We fit amputees free of charge at our centres and travelling camps. Most are farmers and labourers who go barefoot, squat and work in wet fields.
We need a passive prosthetic leg and foot for below-knee amputees, made for us under contract.

1. Volume: 16,000 a year, over all sizes, left and right. Start with a left limb for one wearer of 70 kg, whose sound foot is about 230 mm long and 90 mm wide.
2. Every limb must suit its wearer's own stump, of which we supply a cast. This man's is about 280 mm round at the tendon below the kneecap, which stands 450 mm above the floor, and 240 mm round 45 mm lower.
3. It must take a peak load of 2,240 N, the proof load of ISO 10328 at level P5, and last three million steps.
4. For squatting, the shin must lean forward at least 30 degrees over a flat foot. On rough ground it must tilt at least 20 degrees to either side. The knee must bend at least 90 degrees.
5. It must stay on when a foot stuck in mud is pulled free with 150 N.
6. Water must not collect inside or reach anything that rots.
7. It must serve barefoot, look like a foot, and hold a sandal with a 5 mm toe post. Just above the foot it may be at most 90 mm across.
8. Mass: at most 1.6 kg.
9. Fitting takes one day. Toe-out is set with the wearer standing, and a worn foot is changed at a camp.
10. Materials and labour: 60 US dollars or less.
11. The maker has a metal shop with mills, lathes and welding, leather and sewing benches, rubber presses, a plaster room, woodworking, ovens for plastics and resin laminating. Local firms supply castings, mouldings, textiles and hardware.

The designer's answer:

## What a step, a squat and mud ask

The wearer weighs 70 kg × 9.81, about 700 N. At push-off this acts under the toes, some 145 mm ahead of the shin: 700 × 0.145 = 100 N m at the ankle, on every step. In a squat half his weight is on this limb, which gives 350 × 0.145 = 51 N m to bend the ankle. The 2,240 N peak enters mostly at the tendon below the kneecap. The pull out of mud is 75 N a side.

## Four choices that set the layout

| Question | Taken | Rejected |
|---|---|---|
| What carries the weight? | The outer wall of the shin | A 30 × 2 mm aluminium tube sees 100,000 / 1,155 = 87 MPa per step, but 2,240 N on the toes gives 325,000 / 1,155 + 2,240 / 176 = 294 MPa, past the yield of 6061-T6. It would have to be thicker, and needs an adapter at each end and a cover that holds water. The cost aim decides. |
| What is the ankle? | A zone of soft rubber | A hinge gives no side tilt; a joint with more axes has bearings open to mud. |
| How is the foot held? | A cone and four side screws | A bolt from below pierces tread and skin on the way to the wood. |
| What keeps the limb on? | A cuff of coated polyester fabric above the kneecap | A rubber sleeve is hot in field work and can't be mended at a camp. Leather gets wet and rots. |

## The waist above the foot

The shank is HDPE. I aim for less than 7 MPa per step, an assumed value for millions of cycles. The narrowest place is 132 mm above the floor, 57 × 64 mm outside.

- Wall 4: 100,000 / 9,800 + 700 / 714 = 11 MPa.
- Wall 6: 8.2 MPa.
- Wall 8: 100,000 / 16,100 + 700 / 1,327 = 6.7 MPa. Taken.

An even wall of 4 would do if the waist were 75 × 81 mm. But the foot's cone widens downward from there, and the shank's edge would pass the 90 mm limit. So the wall grows inward instead, and the edge is 71 × 79 mm. From the waist the wall thins to 4 mm at the calf, 246 mm up, where the stress is again 6.7 MPa.

## A cone that the weight closes

The foot ends in a rubber-covered stub, 62 × 70 mm at its base and 43 × 50 mm at its top, about 9 degrees a side. The shank's warm end shrinks 0.3 mm into it, and the waist's bore, 41 × 48 mm, can't pass the stub. At 2,240 N and friction 0.2, the normal force is 2,240 / (sin 9° + 0.2 cos 9°) = 6,300 N, over some 7,900 mm²: 0.8 MPa.

The screws only stop turning and dropping off. They are 4 × 25 mm, with about 16 mm in the wood. The rubber is pierced at 2.5 mm, so it closes on each thread. A 6 mm drain has its lower edge 1 mm under the stub's top.

## An ankle without a pivot

Under the wooden ankle block lies soft foam 50 mm high. A firm forefoot block reaches about 10 mm under the wood's front; the wood rocks on that shoulder, and the block carries push-off forward. A hard rubber lid spreads the wood's load, and a low cup holds the soft foam. No cord runs up the heel or sides, where the skin must stretch. One cord band down the instep goes slack in a squat and takes the pull from mud.

The wood's grain stands upright. Just under the shank's grip, at about 50 × 58 mm, it sees 100,000 / 16,500 = 6 MPa per step, and 325,000 / 16,500 + 2,240 / 2,280 = 21 MPa in a landing on the toes. Only grain that runs upright can bear this; whether the chosen plywood does is to be worked out from its upright layers.

I estimate 20 to 37 N m for 35 degrees of forward lean, against the 51 N m available. The spread comes from uncertain rubber data.

## Toes and sandal

Tread, cord ply and skin run on under the toes, so no seam lies at the bend. Five foam cores lighten the toes. A 2.5 mm slit beside the big toe ends in a 5 mm eye for the sandal's post.

## Where the stump bears

The socket is a separate 4 mm HDPE cup inside the shank. It presses in 6.5 mm at the tendon and 3 to 4 mm at four other pads, and frees shin crest and fibular head. A 3.5 mm foam insert lines it. The stump is pulled in by a sock, whose tail leaves through a 30 mm hole in the shank.

The leg hangs from the cuff on two straps that swivel on studs. If one strap takes all 150 N, its lining sees 150 / (19.8 × 2) = 3.8 MPa.

## Materials and processes

The foot repeats within a size, so it gets lasting dies. Shank, socket and insert follow the wearer, so they are formed on plaster.

| Pieces | Material | Process, and what it asks |
|---|---|---|
| Shank | HDPE | Pipe blown into plaster shells, set hot on the socket, gathered on a plaster shin; gathering thickens the wall where it narrows |
| Socket | HDPE | Sheet vacuum formed on the cast; brim milled |
| Soft insert | Foam | Pressed hot on the cast |
| Skin | Natural rubber | Cured round the core in a die |
| Sole, heel shell | Natural rubber | Pressed |
| Shell lid | Natural rubber | Die cut; flat |
| Heel and forefoot blocks | Foam | Glued sheets, milled |
| Toe cores | Foam | Die cut; even thickness |
| Sole ply, long cord, ankle wrap | Nylon cord fabric | Ply die cut, the others cut and laid on |
| Ankle block | Plywood | Milled |
| Cuff, straps, lower band, chape | Coated polyester fabric | Cut flat, then bent |
| Sock | Knitted polyester | Knitted as a tube; takes its shape on the wearer |

Bought: two nails, four wood screws, two countersunk studs, two knee rivets, six washers as burrs, and an 18 mm buckle with its tongue. There are no motors, cables or hoses.

## From blocks to a standing wearer

1. Cement the heel block in its shell, then add forefoot block, lid and nailed ankle block.
2. Lay on cords, ply, toe cores and sole; cure the skin round them.
3. Form insert and socket on the cast. Fill the socket with plaster, draw the hot shank over it, and break the plaster out.
4. Warm the shank's end, push it on to the stub, set toe-out with the wearer standing, the insert laid in for the moment, and drive the screws.
5. Fit band, straps and cuff, then insert and sock.

To change a foot, take out four screws, warm the shank's end and draw the foot off downward.

## Check against the brief

| Need | Verdict |
|---|---|
| 16,000 a year | Dies serve the feet, plaster the fitted pieces; output to be tested |
| Foot 230 × 90 mm | Met: about 227 × 91 mm |
| Fit to the stump | Formed on his cast; comfort to be tested |
| 2,240 N | Missed on the toes. Straight down from the tendon, the lever at the waist is 37 mm: 83,000 / 16,100 + 2,240 / 1,327 = 6.8 MPa. Landing on the toes, 145 mm ahead, gives 325,000 / 16,100 + 1.7 = 22 MPa, near HDPE's yield. A shin that folds there throws its wearer, so the shank's wall must be thickened from the stub up to where the socket lies against it. A waist of 63 × 70 mm with a wall of 11 would see 325,000 / 24,200 + 1.2 = 15 MPa; the shank's shape from the stub to the socket is to be worked out round it, within 90 mm and 1.6 kg. Heat softens HDPE, so the shank must then be tested as warm as it gets in the fields. The socket itself is unproven, and must be loaded to 2,240 N on its bar and pads |
| Three million steps | Missed on paper. The sock's hole is a weak spot: up to about 8 MPa in the wall it leaves, before its notch effect, against the 7 I aim for. It must move to the side of the shin, where a step bends the wall least. Its edge then lies 15 mm from the line that a step doesn't bend: 100,000 × 15 / 720,000 + 700 / 830 = 2.9 MPa in a wall of 4, and three times that for the notch is 8.8 MPa. A wall of 6 brings this to 6.3 MPa, so the hole's new place is to be worked out with the thicker wall. As the 7 is an assumed value, the shank must then be tested over three million steps |
| Lean 30, tilt 20 degrees | To be tested. The shank's edge should clear the instep to about 35 degrees |
| Knee 90 degrees | To be tested on the wearer. The cuff's pivots allow 100; in deeper bends the cuff folds and rides over the brim |
| 150 N pull | To be tested. A strap sees 3.8 MPa at most; the cuff's grip on the thigh is unproven |
| Water | Drained to the stub's top, which is flat, as a hollow there would keep a drop; the seal at the screws is to be tested. Cuff, straps, band, chape and sock get wet, so they are of polyester, which doesn't rot as leather would. The coated fabric's hold at the rivets and the buckle's tongue is to be tested |
| Barefoot, a foot's look, sandal post 5 mm | Toes, nails and brown rubber are drawn; wearers must judge the look, and the tread's wear and grip are to be tested. The 5 mm eye fits the post; whether the sandal stays on in walking is to be tried |
| Ankle 90 mm | Met: 79 mm |
| 1.6 kg | About 1.4 kg estimated with the shank's wall as drawn; its thickening and the foam density decide, to be weighed |
| One-day fitting, foot change | To be tested |
| 60 dollars | Not costed; the pipe shank, plaster forms and screwed foot serve it, but materials and hours must be priced before release |

The main trade-off is that the forefoot block, though firm, is foam. It is meant to allow the squat, but push-off may reach only the midfoot and not the ball. This stays open: the block's bending at push-off must be worked out, and if it folds short of the ball, it must be made firmer or stiffened there, and the squat checked again.

The model that follows doesn't yet have the shank's thicker wall or the new place of the sock's hole. Both hold up its release, because a broken shin means a fall.

design.py (build123d, millimetres) builds the pieces and their assembly, and ends with product, the parts list, where each made piece names the folder of its shop programs. Its other words: bodies: what moves as one, the first standing still; joins: how the copies of a body hold; joints: a tree, each at 0 in the pose drawn; after: joints that move first; holds_by: the pair that keeps a setting, or hand, or load; loops: pins that close a linkage; order: each copy with the way it comes from, and how far; show: about six seconds of the product at work; stands: false if it is held, hung or bolted down; set: formed after fitting; flexes: a piece that bends as the hinge; slings: cloth or cord fast to two bodies; bends: pressed aside as the other moves; in_place: wound, tied or threaded where it sits; limbs: a latch, tab or flap that bends as part of its piece; carries: the load of its use; yearly: how many are made in a year; spec: the ratings, loads, sizes and flows of such a product; turn: leaves its place by turning; drives: what moves each axis. Part 1 of 2:

FILE: design.py
"""Jaipur limb: a passive left below-knee prosthesis with a rubber barefoot."""

import math
from functools import cache
from itertools import accumulate, pairwise
from typing import NamedTuple

from build123d import *


# The wearer faces -Y, and his outer side is +X. The Z axis is the ankle block's.

# ---- Foot. In its own frame the toes point to -Y.
TOE_OUT = 20
SOLE = 5
ANKLE_Z = 60  # underside of the ankle block
SHANK_END, NECK_TOP = 66, 68  # a free neck of rubber lies under the shank's edge; the instep's blend runs out into the stub here
STUB_TOP, STUB_EDGE = 120, 2  # its top has a round edge, and is flat, so that no water stands on it
STUB_BASE, STUB_TIP = (62, 70), (43, 50)  # across and along the foot: a cone of 9 degrees, on which the shank bears
# Contours: height, heel end (x, y), toe end (x, y), then x of the inner and of the outer side at seven stations from heel to toe
FOOT = [
    (0, 11, 35, 13, -171, 0, -10, -14, -11, -18, -14, 0, 20, 28, 31, 40, 55, 50, 28),
    (2, 11, 41, 12, -176, -2, -15, -21, -20, -24, -18, -3, 23, 32, 35, 45, 60, 53, 30),
    (6, 11, 46, 12, -179, -4, -19, -25, -25, -27, -21, -5, 26, 35, 38, 48, 63, 55, 31),
    (10, 11, 47.5, 11, -178.5, -5, -19, -26.5, -27, -28, -22, -6, 27, 36, 39, 48, 63, 55, 30),
    (14, 11, 48, 10, -175, -5, -19, -27, -27.5, -28, -22, -7, 27, 36, 39, 47, 61, 52, 28),
    (17, 10.5, 48, 7, -168, -5, -19, -27, -27.5, -28, -23, -9, 26.5, 35.5, 38.5, 45, 55, 46, 25),
    (20, 10, 47.5, 3, -156, -5, -19, -27, -27.5, -28, -24, -12, 26, 35, 37.5, 42, 47, 38, 20),
    (27, 9, 46, -2, -128, -6, -19, -27, -28, -27, -24, -15, 23, 32, 35, 36.5, 37, 29, 14),
    (35, 7, 43, -1, -97, -7, -19, -27, -28, -26, -22, -13, 20, 29, 33, 33.5, 32, 26, 13),
    (42, 5.5, 40, 1, -70, -8, -19, -27, -28.5, -26, -20, -10, 17, 26.5, 31, 32, 30, 24, 13),
    (47, 4, 38, 0, -51, -9, -19.5, -27, -29, -26, -19, -10, 15.5, 25, 30, 31.5, 29, 22, 12),
    (52, 2.5, 36.5, 0, -41, -10, -20.5, -27.5, -30, -27, -19.5, -10, 14, 24, 29.5, 31, 27.5, 20.5, 10.5),
    (57, 1, 35.5, 0, -37, -11, -21.5, -28, -30.5, -28, -21, -11, 13, 23, 29, 31, 28, 21, 11),
    (61, 0, 35, 0, -35.5, -12, -22, -28.5, -31, -28.5, -22, -12, 12, 22, 28.5, 31, 28.5, 22, 12),
]
STATIONS = [k * math.pi / 8 for k in range(1, 8)]
TOE_SPLAY = 14  # the toes point outward
ON_TOES = Rot(0, 0, TOE_SPLAY)
TOE_ROOT, ROOT_SLANT = -123, 22  # in the toes' frame: where the forefoot block ends, and the slant of that end
ON_BREAK = Rot(0, 0, TOE_SPLAY + ROOT_SLANT)  # skin, sole and sole ply have their own X along that end
BREAK_X, BREAK_Y = -50, TOE_ROOT * math.cos(math.radians(ROOT_SLANT)) - 1  # the toes bend just ahead of it
TOE_RISE = 25  # degrees, at push-off
HEEL_GIVE = 2.4  # degrees about the heel block's front, which is 2.8 mm at the back of the heel
# Toes, in a frame turned by the splay. They are one flat pad on the sole, parted by shallow clefts.
TOES = [(-32, -175, 22), (-12.5, -173, 16), (2.5, -166, 14), (16, -155, 13), (28, -141, 13)]  # middle, tip, width
CLEFTS = [(-21, -175, 46), (-4.5, -170, 42), (9.5, -162, 38), (22.5, -150, 32)]  # x, y of the mouth, length
CLEFT_WIDTH, CLEFT_DRAW = 7, [(-1, 7), (0, 7), (0.3, 11), (0.55, 10), (1, 0), (9, 0)]  # to each side; at each share of its length, how far it draws the contours back
CLEFT_POINTS, FLANK_POINTS = 8, 20
SLIT_DEPTH, SLIT_WIDTH, SLIT_EYE = 36, 2.5, 5  # beside the big toe: a sandal's post snaps into the eye at its end
TOENAIL_BACK, TOENAIL_RADII, TOENAIL_DEPTH = 0.6, (0.3, 0.33), 0.7  # from the tip and its size, as shares of the toe's width

# ---- Inside the foot
# The ankle. The firm forefoot block reaches 11 under the wood's front, and the wood rocks on that shoulder; behind it lies only soft sponge.
# No cord and no hard rubber runs up the heel or the sides, so sponge and skin are free to stretch there: by half, at the back, in a full squat.
# With skin of 1.5 MPa (Shore A 40), heel sponge of 0.7 (Shore A 25) and a forefoot block of 7 (Shore A 70), and half of a 70 kg wearer on the limb,
# 35 degrees of dorsiflexion take 37 N m (a squat gives 50), 29 of pronation 24 N m, and 22 of supination 20 N m. Under 700 N the wood sinks 3.6,
# and 15 N m then give 15 degrees of plantarflexion. The shank's edge clears the instep up to 35 degrees, and then lies down on it as the stop.
ANKLE_CENTRE = (0, -16, 49)  # about which the shank leans in a squat: under the wood's front third, in the limb's frame
SKIN, CORD, SHELL = 4.5, 1, 2
PLY_COVER = 2  # rubber between the sole ply and the slit
CORE_PLAN = (0, 11, 40.5, 11, -165, -1.5, -14, -19.5, -19.5, -21.5, -17, -5, 22, 29.5, 32, 41, 53, 47, 25)  # the template round which heel and forefoot block are cut, as for the foot
CORE = [  # the contours to which they are then carved
    (4, 11, 44, 11, -176, -2.5, -16, -22.5, -23, -24, -19, -5, 25, 33, 35.5, 44, 59, 52, 29),
    (12, 11, 43.5, 8.5, -169, -2.5, -15.5, -22.5, -23, -23.5, -19, -6.5, 24.5, 32, 34.5, 42.5, 55.5, 46.5, 25),
    (18, 10, 43.5, 0.5, -145.5, -2.5, -15, -22, -23, -23.5, -22, -12.5, 23.5, 31, 33.5, 37.5, 41.5, 33, 16.5),
    (24, 9, 42, -2.5, -121.5, -3, -14.5, -22, -23.5, -23, -21.5, -14.5, 21, 28.5, 31, 33, 34, 27, 13),
    (31, 7.5, 40, -0.5, -94.5, -4, -14.5, -22, -23.5, -22.5, -20, -12.5, 18.5, 26, 29.5, 30, 29.5, 24.5, 12.5),
    (38, 6, 37, 1, -67, -5.5, -14.5, -22, -24, -22.5, -18.5, -10, 15.5, 23.5, 27.5, 28, 27, 22.5, 12.5),
    (44, 4, 34.5, 0.5, -46, -6.5, -15, -22, -24.5, -23, -17, -9, 14, 22, 26, 27, 25.5, 20, 11),
    (50, 2.5, 32.5, 0, -35, -8, -16.5, -23, -25.5, -24, -17.5, -9, 12.5, 20.5, 25.5, 26.5, 24.5, 18.5, 10),
]
HEEL_LEAN = 11  # above its shell, the heel block's inner side leans out so far, to lie under all of the wood
HEEL_FRONT = -20  # the heel's shell ends here, and the forefoot block begins
PLY_TOP = SOLE + CORD
HEEL_BASE, SHELL_RIM, LID_Z, WRAP_TOP, BLOCK_TOP = PLY_TOP + SHELL, 18, ANKLE_Z - SHELL, STUB_TOP - 6, STUB_TOP - 3.5
BIG_CORE, SMALL_CORE = (26, 12, 8), (15, 7, 4)  # length, width, thickness
CORD_SIDES, CORD_TIP, CORD_TOP = (-12, 12), -112, 72  # the long cord's two edges, its end on the forefoot block, and its end on the wood, where the wrap begins
NAIL_D, NAIL_LENGTH, NAIL_HEAD = 2, 40, (4, 0.6)  # two nails pin the block's upright layers together, one from each side
NAIL_Y, NAIL_Z, NAIL_SUNK = 7, 84, 0.7  # behind and ahead of the middle, above the screws; the heads are punched in under the wrap

# ---- Ankle screws. Once the foot is seated and turned out, shank and rubber are pierced, and the screws are driven dry into the wood.
SCREW_Z, SCREW_TURN, SCREWS = 76, -11, 4
SCREW_D, SCREW_LENGTH, SCREW_HEAD, SCREW_SLOT = 4, 25, 8, 1
SCREW_PIERCE = 2.5  # the holes in the rubber are narrower than the thread's root, so it closes on each screw and keeps the wood dry

# ---- Shank, socket and soft insert. All three are formed on one wearer's plaster, and these sizes are his.
SHANK_WALL, SOCKET_WALL, INSERT_WALL = 4, 4, 3.5
WAIST_Z, WAIST_WALL, CALF_Z = 132, 8, 246  # below the calf the hot pipe is gathered, and is thickest where it is narrowest and a step bends it most
WALLS = [(ANKLE_Z, SHANK_WALL), (STUB_TOP, WAIST_WALL), (WAIST_Z, WAIST_WALL), (156, 7), (202, 5), (CALF_Z, SHANK_WALL)]  # height and wall
ANKLE_TAPER = ((STUB_BASE[1] - STUB_TIP[1]) / 2 - (WAIST_WALL - SHANK_WALL)) / (STUB_TOP - ANKLE_Z)  # of the shank's face over the stub
KNEE_Y, KNEE_Z = 5, 466
BAND_X, BAND_Z, BAND_R, BAND_WIDTH = -1, 407, 49.5, 18
BAND_TAPER = 0.06  # of the shank under the band
UNDER_BAND = [(BAND_Z + up, BAND_R + up * BAND_TAPER) for up in (-BAND_WIDTH / 2, BAND_WIDTH / 2)]  # height and radius
SOCKET_GRIP = 0.03  # the shank is formed hot on the socket, which is full of plaster, and cools tight on it
STUB_GRIP = 0.3  # its end shrinks this far into the stub's rubber
RIM_FLARE, RIM_RADIUS = 1.2, 1.8  # the edge is turned out and buffed round, so that it can't cut the instep
ANKLE_FIT = [(SHANK_END + RIM_RADIUS, RIM_FLARE), *((z, -STUB_GRIP) for z in (SHANK_END + 8, SCREW_Z, STUB_TOP - 8, STUB_TOP))]  # height, room round the stub
DRAIN, DRAIN_Z = 6, STUB_TOP + 2  # on the outer side, where a step bends the wall least: its lower edge lies under the stub's top, so that no water stands there
GROOVE_Z, CREASE = 451, (3, 0.7)  # a groove runs over the socket's bar, with a fine crease in it: wide and deep
SHANK = [  # height, inner side, outer side, front, back, turn
    (WAIST_Z, -28.7, 28.7, -32, 32.2, 18),  # the waist, which the stub can't pass
    (156, -29.8, 31.5, -32.8, 36, 10),
    (202, -31.1, 38, -34.5, 41, 0),
    (CALF_Z, -32.3, 42.5, -36.2, 45, 0),
    (288, -33.4, 45, -37.5, 47, 0),
    (330, -34.8, 46.2, -38.8, 48.4, 0),
    (368, -39.5, 47.2, -40.5, 50.4, 0),
    (385, -45, 47.6, -42.2, 52.5, 0),
    *((z, BAND_X - r, BAND_X + r, KNEE_Y - r, KNEE_Y + r, 0) for z, r in UNDER_BAND),
    (430, -56.5, 50.5, -49.5, 56.5, 0),
    (440, -60, 51.5, -53, 57.5, 0),
    (445, -61, 52, -53.3, 58, 0),
    (GROOVE_Z, -61.3, 52.4, -51.8, 59.2, 0),  # the rear brim flares
    (457, -62.2, 53.4, -56, 60.4, 0),
    (466, -63.4, 55.2, -60.6, 61.2, 0),
    (478, -64.6, 56.6, -63, 61, 0),  # the crown of the knee
    (489, -63.8, 57, -62, 60, 0),
    (499, -60.6, 56.6, -58.6, 58.5, 0),
    (511, -55.4, 55, -53, 56, 0),
    (535, -44, 50.5, -43, 50, 0),  # the ears lean in under the cuff
]
SOCKET_END = [(314, 11.5), (330, 5.5), (355, 1.2), (375, 0)]  # height, room to the shank: the socket narrows to an open end
# The socket presses in where the stump bears weight, which leaves shin crest, tubercle and fibular head free between
PADS = [  # degrees from the front to the outer side, height, half its angle, half its height, depth
    (0, GROOVE_Z, 55, 15, 6.5),  # the bar, on the tendon under the kneecap
    (180, 428, 55, 20, 4),  # behind the knee: it keeps the tendon on the bar
    (-42, 385, 34, 48, 4),  # the shin's inner face
    (42, 385, 34, 48, 4),  # the muscle beside the crest
    (110, 365, 36, 32, 3),  # the fibula's shaft, below its head
]
STUMP_POINTS, STUMP_STEP = 48, 3
# The brim: degrees from the front to the outer side, and height. A deep U frees the kneecap between two round ears; the back is low, and lowest on the inner side, for the hamstrings.
BRIM = [(-170, 456), (-152, 452), (-135, 447), (-125, 462), (-117, 496), (-105, 518), (-83, 525), (-60, 520), (-39, 509), (-20, 500.5), (0, 498)]
BRIM += [(20, 499.5), (41, 505.5), (61, 516), (84, 523), (106, 517), (118, 497), (127, 464), (137, 451), (157, 454), (178, 457), (190, 456)]
INSERT_PROUD = 2.5  # the foam stands above the hard brim all round
PULL_HOLE, PULL_Z, PULL_TURN = 30, 268, -49  # the sock's tail comes out here
PULL_WAY = Vector(0, -1).rotate(Axis.Z, PULL_TURN)

# ---- Stump sock
KNIT, SOCK_PLAY = 1.5, 0.1
SOCK_FREE = 498  # above this it leaves the socket's wall
SOCK_SLOPE = (0.11, 0.07)  # its top, like the cuff's, falls to the outer side and to the back
SOCK = [  # height, inner side, outer side, front, back, fullness, share of the slope
    (501, -46.9, 44.4, -44.3, 45.7, 2, 0),
    (504, -45.6, 44, -41.7, 45.1, 2, 0),  # the knit lies in ribs over the kneecap, on which the cuff hangs
    (507.5, -43.9, 43.5, -41.4, 44.3, 2, 0),
    (511, -42.5, 42.9, -38.3, 43.5, 2, 0),
    (514.5, -40.8, 42.3, -38.1, 42.7, 2, 0),
    (518, -39.1, 41.6, -35.3, 41.9, 2, 0),
    (521.5, -37.4, 40.9, -35.3, 41.1, 2, 0),
    (526, -35.2, 40.2, -33.3, 40.5, 2, 0),
    (530, -34.2, 43, -35.5, 41.5, 2, 0.1),
    (536, -37, 52, -37.5, 43, 2, 0.4),
    (544, -39, 60.5, -37.2, 43.5, 2, 0.8),
    (550.5, -38.6, 65, -36.2, 44, 2, 1),
    (555, -41.5, 71, -40.6, 47.5, 2.15, 1),
    (559.5, -43.5, 77, -44.5, 51.5, 2.3, 1),
    (563.5, -42.2, 76, -43.5, 51, 2.3, 1),
    (566.5, -42.7, 76.7, -44, 51.3, 2.3, 1),
    (569.5, -41.7, 75.5, -43, 50.3, 2.3, 1),
]
TAIL = [  # its inside: height, lift off the shank's face, half width, half thickness, shift to the front, place and depth of the fold
    (134, 5, 6, 2.3, -4, -20, 0),
    (140, 5, 12.5, 3, -4, -20, 0),
    (149, 5, 16.5, 3.3, -4, -20, 0),
    (175, 5, 17, 3.3, -2, -14, 0.5),
    (210, 5.1, 17, 3.3, 0, -7, 1.7),
    (244, 5.2, 16.5, 3.3, 0, 2, 1.7),
    (256, 5.2, 15.5, 3.3, 0, 5, 1.5),
    (264, 3, 13.5, 4.7, 0, 6, 1.2),
    (272, -3, 10.5, 6.5, 0, 6, 0.7),
    (284, -17, 9.5, 8, 0, 6, 0),
    (296, -28.5, 11.5, 11.5, 0, 6, 0),
    (308, -38.5, 14.8, 14.8, 0, 6, 0),
]
FOLD_WIDTH, TAIL_CURL, TAIL_END = 2.8, 44, 50

# ---- Suspension. A strap is a row of legs: a length, or (radius, angle) to its inner face; a positive angle bends outward, and a third size slants the bend.
LINING, FACE = (0, 2, 0), (2, 1, 1)  # lift, thickness, margin: a black face is sewn on a pale lining, which shows round it
PLIES = LINING[1] + FACE[1]
BAND_WRAP = 359.5  # each ply's ends butt, and are stitched to the other ply, which runs through: together they are a closed ring
LINING_SEAM, FACE_SEAM = 0, 220  # degrees from behind the calf, by the inner side
RIVET_D, RIVET_HEAD, RIVET_HOLE, BURR = 4, (7, 2.4), 4.2, (4.3, 9, 0.8)
STUD_HEAD, STUD_SUNK = 8, 0.3  # its countersunk head lies below the socket's face, under the unbroken foam
STUD_GRIP = round(BURR[2] + 2 * PLIES + SHANK_WALL + SOCKET_WALL - STUD_SUNK, 1)
STRAP_WIDTH, STRAP_STAND_OFF, STRAP_LEAD = 24, 17, 8
STRAP_SPARE = 24  # from the knee rivet to a spare hole, which shortens the strap
STRAP_JOGGLE = (28, 14)  # angle and radius
STUD_X = BAND_R + PLIES  # from the band's middle to the inner face of a side strap
TAB_X = STUD_X + STRAP_STAND_OFF - PLIES  # and to the inner face of a wing's tip
# The cuff is cut flat in one with its belt, and wraps the thigh as an oval that flares over the inner ear.
THIGH = (13, 4, 540)
CUFF = [  # the faces that it touches, from the buckle round the front: degrees from the front to the outer side, flare, distance from the thigh's middle, radius into the next
    (155, 0, 44.5, 28),
    (90, 0, BAND_X + TAB_X - THIGH[0], 30),
    (35, 4, 47, 50),
    (0, 6, 42.5, 32),
    (-52, 26, 55.5, 30),
    (-90, 23, 57.6, 21),
    (-140, 21.5, 50, 36),
]
OUTER_WING, INNER_WING, WING_BEND, WING_TIP = 1, 5, 10, 11  # the faces that carry the wings; radius at which the inner tip turns upright; radius of both tips
WING_SPREAD = (25, 3)  # degrees from upright, at which the edges leave the outer and the inner tip
# Its edges: the bend that each point lies on, the share of that bend, and the height
CUFF_TOP = [(0, 0.2, 545), (0, 1, 543.5), (1, 0.6, 546), (2, 0.5, 553), (3, 0.5, 555), (4, 0.5, 553), (5, 0.5, 552), (6, 0.5, 550)]
CUFF_REAR = [(0, -0.4, 521), (0, 0.15, 506), (0, 0.6, 488)]  # from the end under the buckle down to the outer wing's tip
CUFF_FRONT = [(1, 0.6, 491), (1, 1, 512), (2, 0.5, 524), (3, 0.15, 525), (3, 1, 515.5), (4, 0.5, 502), (4, 1, 492)]  # an arch over the kneecap, from tip to tip
CUFF_INNER = [(5, 0, 489.5), (5, 1, 507), (6, 0.5, 521)]  # from the inner wing's tip up to the belt
CUFF_END = (6, 11)  # behind the buckle's bar, and to each side of it
# The belt runs on from the inner wing, behind the thigh and through the buckle.
BELT_WIDTH, BELT_ROOT, BELT_SLOPE, BELT_TIP = 18, 30, 5, (14, 4)  # from the buckle to where it widens; its fall toward the buckle; the tip's length and width
BELT_TAIL = [13, (11, -130, -48), 40, (34, -50, -17), 14, (23, 29, -55), 100, (100, -18), 28]  # from the buckle it droops outward in a soft bow, and hangs beside the outer strap
BELT_HOLE, BELT_PITCH, TIGHTER, LOOSER = 4, 14, 3, 12  # holes on each side of the one in use
BAR_AT, BUCKLE_TURN = (1, 536), 35  # the buckle lies behind the outer wing, above the hollow of the knee: along the first face, height; the belt's rise into it
WIRE, TONGUE, BUCKLE_LENGTH, BUCKLE_WIDTH, TONGUE_REACH = 3, 2, 18, BELT_WIDTH + 5, 7  # to the middle of the wire
CHAPE_PLY, CHAPE_WIDTH, CHAPE_LENGTH, CHAPE_END = 1.5, 14, 15, 7
CHAPE_EYE, CHAPE_FALL, CHAPE_SLOT = 2.1, 35, 3


# ---- Sculpted bodies


def blend(rows, step, sideways=1):
    """Rows at even steps, on curves that pass through the given ones and never overshoot them; with sideways 0, at even heights."""
    spans = [math.hypot(b[0] - a[0], sideways * max(abs(v - u) for u, v in zip(a[1:5], b[1:5]))) for a, b in pairwise(rows)]
    rates = [[(v - u) / h for u, v in zip(a, b)] for (a, b), h in zip(pairwise(rows), spans)]
    slopes = [rates[0], *([2 * p * q / (p + q) if p * q > 0 else 0 for p, q in zip(a, b)] for a, b in pairwise(rates)), rates[-1]]
    out, count = [], round(sum(spans) / step)
    for i in range(count):
        s, k = i * sum(spans) / count, 0
        while s > spans[k]:
            s, k = s - spans[k], k + 1
        t, h = s / spans[k], spans[k]
        out.append([(1 + 2 * t) * (1 - t) ** 2 * a + t * (1 - t) ** 2 * h * p + t * t * (3 - 2 * t) * b + t * t * (t - 1) * h * q for a, b, p, q in zip(rows[k], rows[k + 1], slopes[k], slopes[k + 1])])
    return [*out, list(rows[-1])]


def contour(ring):
    """The face inside a smooth curve through a ring of points."""
    return Face(Wire([Edge.make_spline(ring, periodic=True, parameters=list(range(len(ring) + 1)))]))


def lofted(rings):
    with BuildPart() as body:
        loft([contour(ring) for ring in rings], clean=False)
    return body.part


def inset(rings, wall):
    """The rings of the surface that lies one wall further in, each at its old height."""
    out = []
    for i, ring in enumerate(rings):
        below, above = rings[max(i - 1, 0)], rings[min(i + 1, len(rings) - 1)]
        normals = [(ring[(k + 1) % len(ring)] - ring[k - 1]).cross(above[k] - below[k]).normalized() for k in range(len(ring))]
        out.append([p - Vector(n.X, n.Y) * (wall / (n.X**2 + n.Y**2)) for p, n in zip(ring, normals)])
    return out


def oval(z, x0, x1, y0, y1, turn=0, count=16, full=2):
    """A level oval between four sides, anticlockwise from the back; turn swings it about its middle, and full over 2 squares it off."""
    middle, angles = Vector((x0 + x1) / 2, (y0 + y1) / 2, z), (math.radians(90 + 360 * k / count - turn) for k in range(count))
    ways = [Vector(math.cos(t), math.sin(t)) / (abs(math.cos(t)) ** full + abs(math.sin(t)) ** full) ** (1 / full) for t in angles]
    return [middle + Vector((x1 - x0) / 2 * way.X, (y1 - y0) / 2 * way.Y).rotate(Axis.Z, turn) for way in ways]


def sides(ring):
    """An oval's height, inner side, outer side, front and back."""
    back, inner, front, outer = ring[:: len(ring) // 4]
    return (back.Z, inner.X, outer.X, front.Y, back.Y)


def row_at(rows, z):
    """The row at that height, straight between its neighbours."""
    low, high = next(pair for pair in pairwise(rows) if pair[1][0] >= z)
    return [u + (v - u) * (z - low[0]) / (high[0] - low[0]) for u, v in zip(low, high)]


def between(x0=-300, x1=300, y0=-300, y1=300, z0=-10, z1=700):
    return Solid.make_box(x1 - x0, y1 - y0, z1 - z0, Plane((x0, y0, z0)))


# ---- Foot


def foot_ring(z, heel_x, heel_y, toe_x, toe_y, *xs):
    ys = [heel_y + (toe_y - heel_y) * (1 - math.cos(t)) / 2 for t in STATIONS]
    inner, outer = ([Vector(x, y, z) for x, y in zip(side, ys)] for side in (xs[:7], xs[7:]))
    return [Vector(heel_x, heel_y, z), *inner, Vector(toe_x, toe_y, z), *outer[::-1]]


def stub_radii(z, less=0):
    """Half the stub's width and length at that height."""
    return [(u + (v - u) * (z - ANKLE_Z) / (STUB_TOP - ANKLE_Z)) / 2 - less for u, v in zip(STUB_BASE, STUB_TIP)]


def stub_row(z, less=0):
    a, b = stub_radii(z, less)
    return (z, 0, b, 0, -b, *(-a * math.sin(t) for t in STATIONS), *(a * math.sin(t) for t in STATIONS))


def stub(top, less=0):
    return lofted([foot_ring(*stub_row(z, less)) for z in (ANKLE_Z, top)])


def toed(ring):
    """A contour with the clefts between the toes. Its points crowd round them, and keep to them from one height to the next."""
    fine = [p.rotate(Axis.Z, -TOE_SPLAY) for p in contour(ring).edge().positions([k / 400 for k in range(401)])]
    inner = min(range(200), key=lambda k: fine[k].X)
    gather = 1 - 0.5 * (1 - hump(max(ring[0].Z - 20, 0) / 60))
    marks = []
    for x, *_ in CLEFTS:
        k = next(k for k in range(inner, 400) if fine[k + 1].X > x * gather)
        marks.append(k + (x * gather - fine[k].X) / (fine[k + 1].X - fine[k].X))
    graded = [0.15 * s + 0.85 * s * s * (2.1 - 1.1 * s) for s in (k / FLANK_POINTS for k in range(FLANK_POINTS + 1))]
    spots = [marks[0] * (1 - s) for s in graded[:0:-1]]
    spots += [a + (b - a) * k / CLEFT_POINTS for a, b in pairwise(marks) for k in range(CLEFT_POINTS)]
    spots += [marks[-1] + (400 - marks[-1]) * s for s in graded[:-1]]
    points = [fine[int(s)] + (fine[int(s) + 1] - fine[int(s)]) * (s % 1) for s in spots]
    drawn = lambda p: sum(row_at(CLEFT_DRAW, (p.Y - mouth) / length)[1] * max(1 - abs(p.X - x) / CLEFT_WIDTH, 0) ** 2.5 for x, mouth, length in CLEFTS)
    return [(p + Vector(0, drawn(p))).rotate(Axis.Z, TOE_SPLAY) for p in points]


@cache
def foot_body():
    """One smooth form from the sole and the toes to the flat top of the stub."""
    with BuildPart() as part:
        add(lofted([toed(foot_ring(*row)) for row in blend([*FOOT, *(stub_row(z) for z in (NECK_TOP, SCREW_Z, STUB_TOP))], 3)]))
        fillet(part.edges().group_by(Axis.Z)[-1], STUB_EDGE)
    return part.part


def toe_root(x):
    return TOE_ROOT + x * math.tan(math.radians(ROOT_SLANT))


def toe_plan(more=0):
    """All that lies ahead of the forefoot block, grown by more."""
    back = more / math.cos(math.radians(ROOT_SLANT))
    with BuildSketch() as plan:
        Polygon((-90, -220), (90, -220), (90, toe_root(90) + back), (-90, toe_root(-90) + back), align=None, rotation=TOE_SPLAY)
    return plan.sketch


def slit_plan(more=0):
    """The slit for a sandal's post, grown by more."""
    with BuildSketch() as plan:
        with Locations(ON_TOES * Pos(CLEFTS[0][0], CLEFTS[0][1] + SLIT_DEPTH - SLIT_EYE / 2)):
            Circle(SLIT_EYE / 2 + more)
            Rectangle(SLIT_WIDTH + 2 * more, 2 * SLIT_DEPTH, align=(Align.CENTER, Align.MAX))
    return plan.sketch


def template(outline):
    """What a knife leaves when it is led upright round the outline."""
    return Solid.extrude(outline.face().moved(Pos(0, 0, -1)), (0, 0, ANKLE_Z + 1))


@cache
def foot_outside():
    """All that the die holds."""
    with BuildPart() as part:
        add(foot_body())
        for middle, tip, width in TOES:
            above = ON_TOES * Pos(middle, tip + TOENAIL_BACK * width, ANKLE_Z)
            spot, normal = foot_body().find_intersection_points(Axis(above.position, (0, 0, -1)))[0]
            with BuildSketch(Plane(spot, x_dir=normal.cross(Plane(ON_TOES).y_dir), z_dir=normal).offset(-TOENAIL_DEPTH)):
                Ellipse(*(width * share for share in TOENAIL_RADII))
            extrude(amount=4 * TOENAIL_DEPTH, mode=Mode.SUBTRACT)
        add(template(slit_plan()), mode=Mode.SUBTRACT)
    return part.part


def block_plan(more=0):
    """The template of the heel and forefoot blocks, grown by more."""
    ring = foot_ring(*CORE_PLAN)
    return contour(inset([ring, [p + Vector(0, 0, 1) for p in ring]], -more)[0])


@cache
def core(more=0):
    """The blocks as they are carved, with the lid and the wood on them, grown by more."""
    base = stub_row(ANKLE_Z, SKIN - more)[1:]
    rings = inset([foot_ring(*row) for row in blend([*CORE, (LID_Z, *stub_row(ANKLE_Z, SKIN)[1:])], 2, sideways=0)], -more)
    with BuildPart() as part:
        add(lofted([*rings[:-1], foot_ring(LID_Z, *base)]))
        add(lofted([foot_ring(z, *base) for z in (LID_Z, ANKLE_Z)]))
        add(stub(BLOCK_TOP, SKIN - more))
    return part.part


def heel_room():
    """What the knife leaves of the heel block's sheets, before they are carved."""
    ends, inner, outer = CORE_PLAN[1:5], CORE_PLAN[5:12], CORE_PLAN[12:]
    with BuildPart() as part:
        loft([contour(foot_ring(z, *ends, *(x - lean for x in inner), *outer)) for z, lean in ((0, 0), (SHELL_RIM + 1, 0), (ANKLE_Z, HEEL_LEAN))], ruled=True)
        add(between(y0=HEEL_FRONT + SHELL, z0=HEEL_BASE, z1=LID_Z), mode=Mode.INTERSECT)
    return part.part


def forefoot_room():
    """The same for the forefoot block, which ends short of the toes."""
    with BuildPart() as part:
        add(template(block_plan()))
        add(between(y1=HEEL_FRONT, z0=PLY_TOP, z1=LID_Z), mode=Mode.INTERSECT)
        add(template(toe_plan()), mode=Mode.SUBTRACT)
    return part.part


def carved(room):
    with BuildPart() as part:
        add(core())
        add(room, mode=Mode.INTERSECT)
    return part.part


def level_cut(body, z):
    """The body's section at that height, laid on the floor."""
    return Pos(0, 0, -z) * (body & Face.make_rect(500, 500, Plane.XY.offset(z))).face()


def toe_core_places():
    """The middle of each toe core's underside, at its rear end."""
    return [ON_TOES * Pos(middle, toe_root(middle), PLY_TOP) for middle, _, _ in TOES]


def toe_core_outline(length, width):
    half, shift = width / 2, toe_root(width / 2) - TOE_ROOT
    with BuildSketch() as outline:
        Polygon((-half, -length), (half, -length), (half, shift), (-half, -shift), align=None)
        fillet(outline.vertices().group_by(Axis.Y)[0], half - 1)
    return outline.sketch


def toe_core(length, width, thickness):
    with BuildPart() as part:
        extrude(toe_core_outline(length, width), thickness)
    return part.part


def make_big_toe_core():
    return toe_core(*BIG_CORE)


def make_toe_core():
    return toe_core(*SMALL_CORE)


def under_cord():
    """The long cord with all that lies behind it."""
    return core(CORD) & between(*CORD_SIDES, CORD_TIP, HEEL_FRONT, HEEL_BASE, CORD_TOP)


def make_long_cord():
    """It runs where the shin's tendons would, from the wood down the instep. A squat slackens it; it is taut when the foot is pulled out of mud."""
    with BuildPart() as part:
        add(under_cord())
        add(core(), mode=Mode.SUBTRACT)
    return part.part


def wrapped_wood():
    return stub(WRAP_TOP, SKIN - CORD) & between(z0=CORD_TOP)


def make_ankle_wrap():
    """A turn of cord round the wood. It keys the rubber, and keeps the screws from splitting the wood."""
    with BuildPart() as part:
        add(wrapped_wood())
        add(make_ankle_block(), mode=Mode.SUBTRACT)
    return part.part


def shell_outside():
    return template(block_plan(SHELL)) & between(y0=HEEL_FRONT, z0=PLY_TOP, z1=SHELL_RIM)


def wrapped_core():
    """Blocks, shell, toe cores and cord as they go into the die."""
    with BuildPart() as part:
        add(carved(between(z0=LID_Z) + heel_room() + forefoot_room()))
        for solid in (wrapped_wood(), shell_outside(), make_long_cord()):
            add(solid)
        extrude(Pos(0, 0, SOLE) * sole_ply_outline(), CORD, dir=(0, 0, 1))
        for k, place in enumerate(toe_core_places()):
            add(place * (make_toe_core() if k else make_big_toe_core()))
    return part.part


def screw_planes():
    """For each ankle screw, in the foot's frame: on the shank's face, with Z pointing square out of it."""
    a, b = stub_radii(SCREW_Z, STUB_GRIP - shank_wall(SCREW_Z))
    ways = [Vector(0, -1).rotate(Axis.Z, SCREW_TURN + 360 * k / SCREWS) for k in range(SCREWS)]
    return [Plane(way / math.hypot(way.X / a, way.Y / b) + Vector(0, 0, SCREW_Z), x_dir=way * ANKLE_TAPER - Vector(0, 0, 1), z_dir=way + Vector(0, 0, ANKLE_TAPER)) for way in ways]


@cache
def cured_skin():
    """As it comes from the die, in the foot's frame."""
    with BuildPart() as part:
        add(foot_outside())
        for room in (between(z1=SOLE), wrapped_core()):
            add(room, mode=Mode.SUBTRACT)
    return part.part


def make_skin():
    """One unbroken piece from the top of the stub to the tips of the toes, which seals the wood."""
    with BuildPart() as part:
        add(ON_BREAK.inverse() * cured_skin())
        with Locations(*(ON_BREAK.inverse() * plane.location for plane in screw_planes())):
            Hole(SCREW_PIERCE / 2, depth=shank_wall(SCREW_Z) + SKIN)
    return part.part


def make_sole():
    """The tread runs on under the toes."""
    with BuildPart() as part:
        add(ON_BREAK.inverse() * foot_body())
        add(between(z1=SOLE), mode=Mode.INTERSECT)
        add(ON_BREAK.inverse() * template(slit_plan()), mode=Mode.SUBTRACT)
    return part.part


@cache
def sole_ply_outline():
    with BuildSketch() as outline:
        add(block_plan(SHELL))
        add(slit_plan(PLY_COVER), mode=Mode.SUBTRACT)
    return outline.sketch


def make_sole_ply():
    """It runs on past the forefoot block, and takes the pull when the toes bend."""
    with BuildPart() as part:
        extrude(ON_BREAK.inverse() * sole_ply_outline(), CORD, dir=(0, 0, 1))
    return part.part


@cache
def make_heel_block():
    """The spring of the ankle: soft microcellular rubber, carved from sheets that are glued up."""
    return carved(heel_room())


def shell_inside():
    return template(block_plan()) & between(y0=HEEL_FRONT + SHELL, z0=HEEL_BASE)


def make_heel_shell():
    """A cup of hard rubber, which holds the sponge to the sole and the forefoot block. Between its rim and the lid the soft skin closes the shell."""
    with BuildPart() as part:
        add(shell_outside())
        add(shell_inside(), mode=Mode.SUBTRACT)
    return part.part


def lid_outline():
    return contour(foot_ring(0, *stub_row(ANKLE_Z, SKIN)[1:]))


def make_shell_lid():
    """Hard rubber under the wood, which keeps it from sinking into the sponge."""
    with BuildPart() as part:
        extrude(lid_outline(), SHELL, dir=(0, 0, 1))
    return part.part


@cache
def make_forefoot_block():
    """Firm microcellular rubber, carved like the heel block. It bears the wood's front, and carries the push-off to the ball."""
    return carved(forefoot_room())


def make_ankle_block():
    """Its layers stand upright and run along the foot, with their grain upright, so that a step bends it along the grain. A foot that is screwed into its shank has no bolt."""
    with BuildPart() as part:
        add(stub(BLOCK_TOP, SKIN))
    return part.part


def nail_planes():
    """For each nail, in the foot's frame: on its head, with Z pointing out of the block, square to the layers."""
    a, b = stub_radii(NAIL_Z, SKIN)
    x = a * math.sqrt(1 - (NAIL_Y / b) ** 2) - NAIL_SUNK
    return [Plane((way * x, way * NAIL_Y, NAIL_Z), x_dir=(0, 0, 1), z_dir=(way, 0, 0)) for way in (1, -1)]


# ---- Shank


def shank_wall(z):
    return row_at(WALLS, min(z, CALF_Z))[1]


@cache
def shank_rows(step=3):
    radii = [(z, *stub_radii(z, -shank_wall(z) - room)) for z, room in ANKLE_FIT]
    return blend([*((z, -a, a, -b, b, TOE_OUT) for z, a, b in radii), *SHANK], step)


@cache
def shank_rings():
    """They begin between two ankle screws."""
    return [[ring[-1], *ring[:-1]] for ring in (oval(*row) for row in shank_rows())]


@cache
def shank_inside():
    """Each ring lies in by the wall at its height."""
    return [[p + (q - p) * shank_wall(p.Z) for p, q in zip(*pair)] for pair in zip(shank_rings(), inset(shank_rings(), 1))]


def shank_face(z):
    """Where the shank's face lies at that height, on the side of the sock's tail."""
    _, x0, x1, y0, y1, turn = row_at(shank_rows(), z)
    way = Vector(0, -1).rotate(Axis.Z, PULL_TURN - turn)
    return Vector((x0 + x1) / 2, (y0 + y1) / 2, z) + PULL_WAY / math.hypot(2 * way.X / (x1 - x0), 2 * way.Y / (y1 - y0))


def hump(share):
    """1 at 0, and smoothly down to nothing at -1 and 1."""
    return math.cos(math.pi / 2 * share) ** 2 if abs(share) < 1 else 0


def socket_room(z, angle, pads):
    """How far the socket stands in from the shank, at that height and that angle from the front."""
    narrowing = row_at(blend(SOCKET_END, 1, sideways=0), z)[1] if z < SOCKET_END[-1][0] else 0
    return narrowing + sum(depth * hump(((angle - turn + 180) % 360 - 180) / wide) * hump((z - height) / high) for turn, height, wide, high, depth in pads)


def socket_outside(rows, pads):
    """The socket's outside is the shank's inside, but for its pads and its lower end."""
    heights = range(SOCKET_END[0][0], SHANK[-1][0], STUMP_STEP)
    rings = inset([oval(*row_at(rows, z), STUMP_POINTS) for z in heights], SHANK_WALL - SOCKET_GRIP)
    angles = [360 * k / STUMP_POINTS - 180 for k in range(STUMP_POINTS)]
    return [[p + Vector(0, socket_room(p.Z, angle, pads)).rotate(Axis.Z, angle) for p, angle in zip(ring, angles)] for ring in rings]


@cache
def socket_rings():
    return socket_outside(shank_rows(0.5), PADS)


@cache
def stump_rings(less=0):
    """The socket's inside, or what lies that much further in."""
    return inset(inset(socket_rings(), SOCKET_WALL), less)


@cache
def above_brim(proud=0):
    """All that the knife takes off, which is held level and toward the middle of the knee."""
    line = blend(BRIM, 3)[:-1]
    rings = [[Vector(BAND_X, KNEE_Y, z + proud) + Vector(0, -radius).rotate(Axis.Z, angle) for angle, z in line] for radius in (30, 80)]
    return Solid.extrude(Face.make_surface_from_curves(*(Edge.make_spline(ring, periodic=True, parameters=list(range(len(ring) + 1))) for ring in rings)), (0, 0, 120))


def trimmed_cup(outside, inside, proud=0):
    with BuildPart() as part:
        add(lofted(outside))
        for room in (lofted(inside), above_brim(proud)):
            add(room, mode=Mode.SUBTRACT)
    return part.part


def drain_plane():
    """On the outer side of the shank, square to the foot, with Z pointing out."""
    return Plane(ON_FOOT * Plane((stub_radii(DRAIN_Z, -WAIST_WALL)[0], 0, DRAIN_Z), z_dir=(1, 0, 0)).location)


def drilled_shank(wall):
    with BuildPart() as part:
        add(wall)
        with Locations(*(beside(side, BAND_R, BAND_Z) for side in SIDES)):
            Hole(RIVET_HOLE / 2, depth=2 * SHANK_WALL)
        with Locations(Plane(shank_face(PULL_Z), z_dir=PULL_WAY)):
            Hole(PULL_HOLE / 2, depth=3 * SHANK_WALL)
    return part.part


def rim():
    """The round edge under the wall."""
    angles = [math.radians(angle) for angle in range(75, -1, -15)]
    faces = []
    for ring, way in ((shank_rings()[0], 1), (shank_inside()[0], -1)):
        inward = [Vector(-p.X, -p.Y).normalized() * way for p in ring]
        faces.append(lofted([[p + (u * (1 - math.cos(t)) - Vector(0, 0, math.sin(t))) * RIM_RADIUS for p, u in zip(ring, inward)] for t in angles]))
    return faces[0] - faces[1]


def crease():
    """It is deepest in front, and runs out at the sides."""
    (wide, deep), (_, x0, x1, y0, y1, _) = CREASE, row_at(shank_rows(), GROOVE_Z)
    rings = [oval(GROOVE_Z + up, x0 - deep + sunk, x1 + deep - sunk, y0 + sunk, y1 + 2 * deep) for up, sunk in ((-wide / 2, -deep), (0, deep / 2), (wide / 2, -deep))]
    return between(y1=KNEE_Y, z0=rings[0][0].Z, z1=rings[-1][0].Z) - Pos(0, deep / 2) * lofted(rings)


def make_shank():
    """The seamless wall that carries the wearer's weight. It is a length of pipe, shaped hot to the socket and a plaster shin; its end is heated again for the foot."""
    with BuildPart() as part:
        add(drilled_shank(trimmed_cup(shank_rings(), shank_inside())))
        with Locations(*(ON_FOOT * plane.offset(1).location * Rot(0, 0, 90) for plane in screw_planes())):
            CounterSinkHole(SCREW_D / 2, SCREW_HEAD / 2 + 1, depth=2 * SHANK_WALL, counter_sink_angle=90)
        with Locations(drain_plane().offset(1)):
            Hole(DRAIN / 2, depth=WAIST_WALL + DRAIN / 2)
        add(crease(), mode=Mode.SUBTRACT)
        add(rim())
    return part.part


def stud_seats():
    """On the socket's inner face, with Z pointing into the socket."""
    return [Plane(beside(side, BAND_R - SHANK_WALL - SOCKET_WALL, BAND_Z) * Rot(180, 0, 0)) for side in SIDES]


def drilled_socket(wall):
    with BuildPart() as part:
        add(wall)
        with Locations(*(seat.offset(1) for seat in stud_seats())):
            CounterSinkHole(RIVET_HOLE / 2, STUD_HEAD / 2 + STUD_SUNK + 1, depth=2 * SOCKET_WALL, counter_sink_angle=90)
    return part.part


def make_socket():
    """It is vacuum formed on the stump's carved cast, and is open below for the sock's tail."""
    return drilled_socket(trimmed_cup(socket_rings(), stump_rings()))  # its bar, pads and ears are sucked down in a second heat


def make_soft_insert():
    """It is shaped hot on the same cast."""
    return trimmed_cup(stump_rings(), stump_rings(INSERT_WALL), INSERT_PROUD)


# ---- Stump sock


def tail_ring(z, lift, half_width, half_thickness, shift, fold_at, fold):
    ring, middle, curl = [], shank_face(z), max(lift, 0) / TAIL[0][1] / (2 * TAIL_CURL)
    for t in (math.radians(90 + 360 * k / STUMP_POINTS - PULL_TURN) for k in range(STUMP_POINTS)):
        across = half_width * math.cos(t)
        through = half_thickness * math.copysign(abs(math.sin(t)) ** 0.85, math.sin(t))
        groove = fold * max(-math.sin(t), 0) * math.exp(-(((across - fold_at) / FOLD_WIDTH) ** 2))
        ring.append(middle + Vector(across + shift, through + groove + curl * (across + shift) ** 2 - lift).rotate(Axis.Z, PULL_TURN))
    return ring


def sloped(ring, share, about):
    return [p - Vector(0, 0, share * Vector(*SOCK_SLOPE).dot(p - about)) for p in ring]


def tail_rings(wall):
    """The tail's open end slopes as the top does."""
    rows = blend(TAIL, 3, sideways=0)
    level = inset([tail_ring(*row) for row in rows], wall - KNIT)
    return [sloped(ring, max(1 - (z - rows[0][0]) / TAIL_END, 0) ** 2, shank_face(z)) for ring, (z, *_) in zip(level, rows)]


@cache
def sock_rings(wall=0):
    """Three runs of rings from below: the tail, what lies in the socket, and what stands above it."""
    lying = [ring for ring in stump_rings(INSERT_WALL + SOCK_PLAY) if ring[0].Z < SOCK_FREE]
    rows = blend([(*sides(lying[-1]), 2, 0), *SOCK], 1.5)[1:]
    level = inset([*lying, *(oval(*row[:5], 0, STUMP_POINTS, row[5]) for row in rows)], wall)
    above = [sloped(ring, row[6], Vector(THIGH[0], KNEE_Y)) for ring, row in zip(level[len(lying) :], rows)]
    return [*tail_rings(wall), level[0]], level[: len(lying)], [level[len(lying) - 1], *above]


ON_SOCK = Plane((0, 0, 0), z_dir=(*SOCK_SLOPE, 1)).location  # the sock's own frame is square to its open ends


def sock_body(wall=0):
    with BuildPart() as part:
        for run in sock_rings(wall):
            add(ON_SOCK.inverse() * lofted(run), clean=False)
    return part.part


def make_sock():
    with BuildPart() as part:
        add(sock_body(), clean=False)
        add(sock_body(KNIT), mode=Mode.SUBTRACT, clean=False)
    return part.part


# ---- Cuff, straps and band, of coated polyester fabric. A pattern lies flat with X along the strap; Z is the strap's outside.


def slant_of(leg):
    return leg[2] if isinstance(leg, tuple) and len(leg) > 2 else 0


def length_of(leg, depth):
    """In the flat of the layer at that depth."""
    if not isinstance(leg, tuple):
        return leg
    return math.radians(abs(leg[1])) * (leg[0] - math.copysign(depth, leg[1])) / math.cos(math.radians(slant_of(leg)))


def stations(legs, depth):
    """Where each leg begins in the flat, and the last one ends."""
    return [0, *accumulate(length_of(leg, depth) for leg in legs)]


def along(leg, depth, share=1):
    """The move from the start of a leg to that share of it."""
    if not isinstance(leg, tuple):
        return Pos(leg * share, 0, 0)
    centre, slant = math.copysign(leg[0], leg[1]), slant_of(leg)
    drift = -share * length_of(leg, depth) * math.sin(math.radians(slant))
    return Rot(0, 0, slant) * Pos(0, drift, centre) * Rot(0, -leg[1] * share, 0) * Pos(0, 0, -centre) * Rot(0, 0, -slant)


def creases(legs, place=Location(), depth=0):
    """The axis and the angle of each bend of a strap that starts at that place."""
    out = []
    for leg in legs:
        if isinstance(leg, tuple):
            side = math.copysign(1, leg[1])
            out.append((Axis((0, 0, side * leg[0]), Vector(0, -side).rotate(Axis.Z, slant_of(leg))).located(place), abs(leg[1])))
        place *= along(leg, depth)
    return out

def rounding(before, after, radius, height):
    """The axis and the angle of the bend from one face to the next; a negative radius bends outward."""
    line = before.offset(-radius).intersect(after.offset(-radius))
    near = line.position + line.direction * (before.origin + Vector(0, 0, height - before.origin.Z) - line.position).dot(line.direction)
    return Axis(near, before.z_dir.cross(after.z_dir)), before.z_dir.get_angle(after.z_dir)


class Bend(NamedTuple):
    """A bend of one ply. In the flat it starts at line, whose X runs across it; before lays the flat on the face that leads to it."""

    axis: Axis
    angle: float
    centre: float
    line: Plane
    width: float
    before: Location

    def at(self, share):
        return self.line.location * Pos(self.width * share, 0)

    def place(self, share=1):
        """It lays the flat where that share of the bend lies."""
        turn = Pos(self.axis.position) * Location((0, 0, 0), self.axis.direction, self.angle * share) * Pos(-self.axis.position)
        return turn * self.before * Pos(self.line.x_dir * (-self.width * share))

    def at_height(self, share, z):
        """The point of the flat that comes to lie at that height."""
        ruling = Plane(self.place(share) * self.at(share))
        return (self.at(share) * Pos(0, (z - ruling.origin.Z) / ruling.y_dir.Z)).position


def unrolled(turns, depth, place=Location()):
    """The bends of the layer at that depth, one after the other."""
    bends = []
    for axis, angle in turns:
        flat = axis.located(place.inverse())
        x, y, centre = flat.position
        line = Plane((x, y, 0), x_dir=flat.direction.cross(Vector(0, 0, -centre)), z_dir=(0, 0, 1))
        bends.append(Bend(axis, angle, centre, line, math.radians(angle) * abs(centre - depth), place))
        place = bends[-1].place()
    return bends


def span(face, line, near=0):
    """From where to where the face lies on the Y axis of that place; of several stretches, the nearest."""
    cuts = (face & Edge.make_line((0, -500), (0, 500)).moved(line)).edges()
    return min((sorted(Plane(line).to_local_coords(cut @ end).Y for end in (0, 1)) for cut in cuts), key=lambda ends: abs(sum(ends) / 2 - near))


def past(rest, pattern, line):
    """The faces that hang on the far side of a bend line."""
    root = line * Edge.make_line(*((0, y) for y in span(Face(pattern.outer_wire()), line)))
    return [face for face in (rest & (line * Pos(500, 0) * Face.make_rect(1000, 2000))).faces() if face.distance_to(root) < 0.001]


def folded(pattern, bends, lift, thickness):
    """The flat pattern, bent as the ply that lies lift above the strap's inner face."""
    flat, rest, shares = pattern.face(), pattern.face(), [k / 16 for k in range(17)]
    with BuildPart() as part:
        for bend in bends[::-1]:
            for face in past(rest, flat, bend.at(1)):
                extrude(bend.place() * Pos(0, 0, lift) * face, thickness, dir=Plane(bend.place()).z_dir)
                rest -= face
            for face in past(rest, flat, bend.at(0)):
                spans = [span(flat, bend.at(share), bend.line.to_local_coords(face.center()).Y) for share in shares]
                cuts = [bend.place(share) * bend.at(share) * Pos(0, (a + b) / 2, lift + thickness / 2) * Face.make_rect(b - a, thickness, Plane.YZ) for share, (a, b) in zip(shares, spans)]
                if all(math.dist(ends, spans[0]) < 0.001 for ends in spans):
                    revolve(cuts[0], bend.axis, bend.angle)
                else:
                    loft(cuts)
                rest -= face
        extrude(bends[0].before * Pos(0, 0, lift) * rest, thickness, dir=Plane(bends[0].before).z_dir)
    return part.part


def strap_bends(legs, lift, thickness):
    return unrolled(creases(legs), lift + thickness / 2)


def joggle(step, angle, radius, thickness=PLIES):
    """The three legs that set a strap outward by step, and how far they run."""
    slant = math.radians(angle)
    straight = (step - 2 * radius * (1 - math.cos(slant))) / math.sin(slant)
    return [(radius + thickness / 2, angle), straight, (radius - thickness / 2, -angle)], 2 * radius * math.sin(slant) + straight * math.cos(slant)


STRAP_STEP, STRAP_RUN = joggle(STRAP_STAND_OFF, *STRAP_JOGGLE)
STRAP = [STRAP_WIDTH / 2 + STRAP_LEAD, *STRAP_STEP, KNEE_Z - BAND_Z - STRAP_LEAD - STRAP_RUN + STRAP_WIDTH / 2]


def strap_pattern(lift, thickness, margin):
    length = stations(STRAP, lift + thickness / 2)[-1]
    with BuildSketch() as pattern:
        with Locations((length / 2, 0)):
            SlotOverall(length - 2 * margin, STRAP_WIDTH - 2 * margin)
        with Locations((STRAP_WIDTH / 2, 0), (length - STRAP_WIDTH / 2 - STRAP_SPARE, 0), (length - STRAP_WIDTH / 2, 0)):
            Circle(RIVET_HOLE / 2, mode=Mode.SUBTRACT)
    return pattern.sketch


def make_side_strap():
    return folded(strap_pattern(*LINING), strap_bends(STRAP, *LINING[:2]), *LINING[:2])


def make_strap_face():
    return folded(strap_pattern(*FACE), strap_bends(STRAP, *FACE[:2]), *FACE[:2])


def band_ply(lift, thickness, margin, seam):
    """It begins at its seam."""
    with BuildPart() as part:
        with BuildSketch(Plane.XZ):
            with Locations((BAND_R + lift + thickness / 2, 0)):
                Rectangle(thickness, BAND_WIDTH - 2 * margin)
        revolve(axis=Axis.Z, revolution_arc=BAND_WRAP)
        with BuildSketch(Plane.XZ.rotated((0, 0, -seam))):
            Circle(RIVET_HOLE / 2)
        extrude(amount=2 * BAND_R, both=True, mode=Mode.SUBTRACT)
    return part.part


def make_band_lining():
    return band_ply(*LINING, LINING_SEAM)


def make_lower_band():
    return band_ply(*FACE, FACE_SEAM)


def cuff_face(turn, flare, distance, _):
    """Its X runs level, from the buckle round the front."""
    out = Vector(0, -1).rotate(Axis.Z, turn)
    return Plane(Vector(THIGH) + out * distance, x_dir=out.cross(Vector(0, 0, 1)), z_dir=out + Vector(0, 0, math.tan(math.radians(flare))))


CUFF_FACES = [cuff_face(*row) for row in CUFF]
EYES = [Vector(BAND_X + side * TAB_X, KNEE_Y, KNEE_Z) for side in (1, -1)]
BAR_LIFT = PLIES + CHAPE_PLY + CHAPE_EYE  # the buckle's bar, above the cuff's inner face
OVER_BAR = CHAPE_EYE + CHAPE_PLY + 0.1  # the belt's inner face, above that bar
ON_BAR = CUFF_FACES[0].location * Pos(BAR_AT[0], THIGH[2] - BAR_AT[1], BAR_LIFT) * Rot(0, 0, 180 + BELT_SLOPE)  # X points to the oncoming belt
INTO_BUCKLE = ON_BAR * Rot(0, BUCKLE_TURN, 0) * Pos(0, 0, OVER_BAR) * Rot(0, 0, 180)
BELT_DEPTH = LINING[1] / 2


@cache
def cuff_bends(depth):
    """Round the thigh, over the buckle's bar and down the tail; the last one turns the inner wing's tip upright."""
    turns = [rounding(*pair, row[-1], THIGH[2]) for pair, row in zip(pairwise([*CUFF_FACES, Plane(INTO_BUCKLE)]), CUFF)]
    turns += creases(BELT_TAIL, INTO_BUCKLE, BELT_DEPTH)
    bends = unrolled(turns, depth, CUFF_FACES[0].location)
    tip = rounding(CUFF_FACES[INNER_WING], Plane(EYES[1], z_dir=(-1, 0, 0)), WING_BEND, KNEE_Z)
    return [*bends, *unrolled([tip], depth, bends[INNER_WING].before)]


def on_belt(ahead, aside, depth):
    """The point that lies so far past the buckle and beside the belt's middle: as a place in space, and in the flat of the layer at that depth."""
    bends = cuff_bends(BELT_DEPTH)
    flat = bends[len(CUFF)].before.inverse() * INTO_BUCKLE * Pos(ahead, aside)
    shares = {k: bends[k].line.to_local_coords(flat.position).X / bends[k].width for k in range(len(CUFF) - 2, len(bends) - 1)}
    k = next((k for k, share in shares.items() if share < 1), len(bends) - 2)
    share = min(max(shares[k], 0), 1)
    place = bends[k].place(share) * flat
    return place, (cuff_bends(depth)[k].place(share).inverse() * place).position


def belt_holes():
    return [k * BELT_PITCH - TONGUE_REACH for k in range(-TIGHTER, LOOSER + 1)]


def cuff_edge(start, points, end, margin):
    """The points of an edge between its two ends, drawn in by the margin."""
    run = [start, *points, end]
    return [start, *(p + (after - before).normalized().rotate(Axis.Z, -90) * margin for before, p, after in zip(run, points, run[2:])), end]


def cuff_pattern(lift, thickness, margin):
    """Without the belt's holes."""
    depth, half, (point, tip) = lift + thickness / 2, BELT_WIDTH / 2 - margin, BELT_TIP
    bends, marks = cuff_bends(depth), stations(BELT_TAIL, BELT_DEPTH)
    flat = lambda places: [bends[k].at_height(share, z) for k, share, z in places]
    end = [(bends[0].before.inverse() * ON_BAR * Pos(CUFF_END[0] - margin, way * (CUFF_END[1] - margin), -BAR_LIFT)).position for way in (-1, 1)]
    lower, upper = ([on_belt(s, way * half, depth)[1] for s in (-BELT_ROOT, *marks[1:-1], marks[-1] - point)] for way in (1, -1))
    eyes, arcs, ways = [], [], []
    for eye, place, sweep, spread in zip(EYES, (bends[OUTER_WING].before, bends[-1].place()), (-1, 1), WING_SPREAD):
        eyes.append(Plane(place).to_local_coords(eye))
        arcs.append([Plane(place).to_local_coords(eye + Vector(0, 0, margin - WING_TIP).rotate(Axis.X, way * sweep * (90 - spread))) for way in (-1, 0, 1)])
        ways.append([(end - eyes[-1]).rotate(Axis.Z, -90).normalized() for end in arcs[-1][::2]])
    along_belt = (lower[1] - lower[0]).normalized()
    with BuildSketch() as pattern:
        with BuildLine():
            rear, top = cuff_edge(end[0], flat(CUFF_REAR), arcs[0][0], margin), cuff_edge(upper[0], flat(CUFF_TOP)[::-1], end[1], margin)
            Spline(*rear, tangents=(rear[1] - rear[0], ways[0][0]))
            ThreePointArc(*arcs[0])
            Spline(*cuff_edge(arcs[0][2], flat(CUFF_FRONT), arcs[1][0], margin), tangents=(ways[0][1], ways[1][0]))
            ThreePointArc(*arcs[1])
            Spline(*cuff_edge(arcs[1][2], flat(CUFF_INNER), lower[0], margin), tangents=(ways[1][1], along_belt))
            Polyline(*lower, *(on_belt(marks[-1] - margin, way * (tip - margin) / 2, depth)[1] for way in (1, -1)), *upper[::-1])
            Spline(*top, tangents=(-along_belt, top[-1] - top[-2]))
            Line(*end)
        make_face()
        with Locations(*eyes):
            Circle(RIVET_HOLE / 2, mode=Mode.SUBTRACT)
    return pattern.sketch


def cuff_ply(lift, thickness, margin):
    depth = lift + thickness / 2
    with BuildPart() as part:
        add(folded(cuff_pattern(lift, thickness, margin), cuff_bends(depth), lift, thickness))
        with Locations(*(on_belt(ahead, 0, depth)[0] * Pos(0, 0, depth) for ahead in belt_holes())):
            Cylinder(BELT_HOLE / 2, 2 * PLIES, mode=Mode.SUBTRACT)
    return part.part


def make_cuff_lining():
    return cuff_ply(*LINING)


def make_cuff():
    return cuff_ply(*FACE)


# The chape goes round the buckle's bar, and comes down again to within a stitch's grip of itself.
CHAPE_DROP = (CHAPE_EYE + CHAPE_PLY / 2) * 2 * math.cos(math.radians(CHAPE_FALL)) - CHAPE_PLY - 0.1
CHAPE = [CHAPE_LENGTH, (CHAPE_EYE + CHAPE_PLY, 180 + CHAPE_FALL), CHAPE_DROP / math.sin(math.radians(CHAPE_FALL)), (CHAPE_EYE, -CHAPE_FALL), CHAPE_END]


def chape_pattern():
    s = stations(CHAPE, CHAPE_PLY / 2)
    with BuildSketch() as pattern:
        Rectangle(s[-1], CHAPE_WIDTH, align=(Align.MIN, Align.CENTER))
        with Locations(((s[1] + s[2]) / 2, 0)):
            SlotOverall(s[2] - s[1] + 4 * TONGUE + 2, CHAPE_SLOT, mode=Mode.SUBTRACT)
    return pattern.sketch


def make_chape():
    return folded(chape_pattern(), strap_bends(CHAPE, 0, CHAPE_PLY), 0, CHAPE_PLY)


# ---- Bought parts

BUCKLE_TILT = math.degrees(math.asin((OVER_BAR + PLIES + WIRE / 2) / BUCKLE_LENGTH))


def make_buckle():
    with BuildPart() as part:
        with BuildLine() as wire:
            half = BUCKLE_WIDTH / 2
            FilletPolyline((0, half), (0, -half), (BUCKLE_LENGTH, -half), (BUCKLE_LENGTH, half), radius=WIRE, close=True)
        with BuildSketch(Plane(wire.wire() @ 0, z_dir=wire.wire() % 0)):
            Circle(WIRE / 2)
        sweep(path=wire.wire())
    return part.part


def make_buckle_tongue():
    eye, tip = (WIRE + TONGUE) / 2 + 0.05, BUCKLE_LENGTH * math.cos(math.radians(BUCKLE_TILT))
    under, over = OVER_BAR - TONGUE / 2, OVER_BAR + PLIES + TONGUE
    with BuildPart() as part:
        Torus(eye, TONGUE / 2, rotation=(90, 0, 0))
        with BuildLine(Plane.XZ) as wire:
            FilletPolyline((eye + 0.1, 0), (TONGUE_REACH, under), (TONGUE_REACH, over), (tip + 2, over + 2.5), radius=TONGUE)
        with BuildSketch(Plane(wire.wire() @ 0, z_dir=wire.wire() % 0)):
            Circle(TONGUE / 2 - 0.1)
        sweep(path=wire.wire())
    return part.part


def rivet(grip, sunk=0):
    """A round head stands on z = 0; the other is round too, or countersunk and that wide."""
    (head_d, head), r = RIVET_HEAD, RIVET_D / 2
    crown = (head_d**2 / 4 + head**2) / (2 * head)
    with BuildPart() as part:
        with BuildSketch(Plane.XZ):
            with BuildLine():
                RadiusArc((0, head), (head_d / 2, 0), crown)
                if sunk:
                    Polyline((head_d / 2, 0), (r, 0), (r, sunk / 2 - r - grip), (sunk / 2, -grip), (0, -grip), (0, head))
                else:
                    Polyline((head_d / 2, 0), (r, 0), (r, -grip), (head_d / 2, -grip))
                    RadiusArc((head_d / 2, -grip), (0, -grip - head), crown)
                    Line((0, -grip - head), (0, head))
            make_face()
        revolve(axis=Axis.Z)
    return part.part


KNEE_GRIP = 2 * (BURR[2] + PLIES)


def make_stud():
    """It goes in from inside the socket, and its tail is peened over the burr."""
    return rivet(STUD_GRIP, STUD_HEAD)


def make_knee_rivet():
    return rivet(KNEE_GRIP)
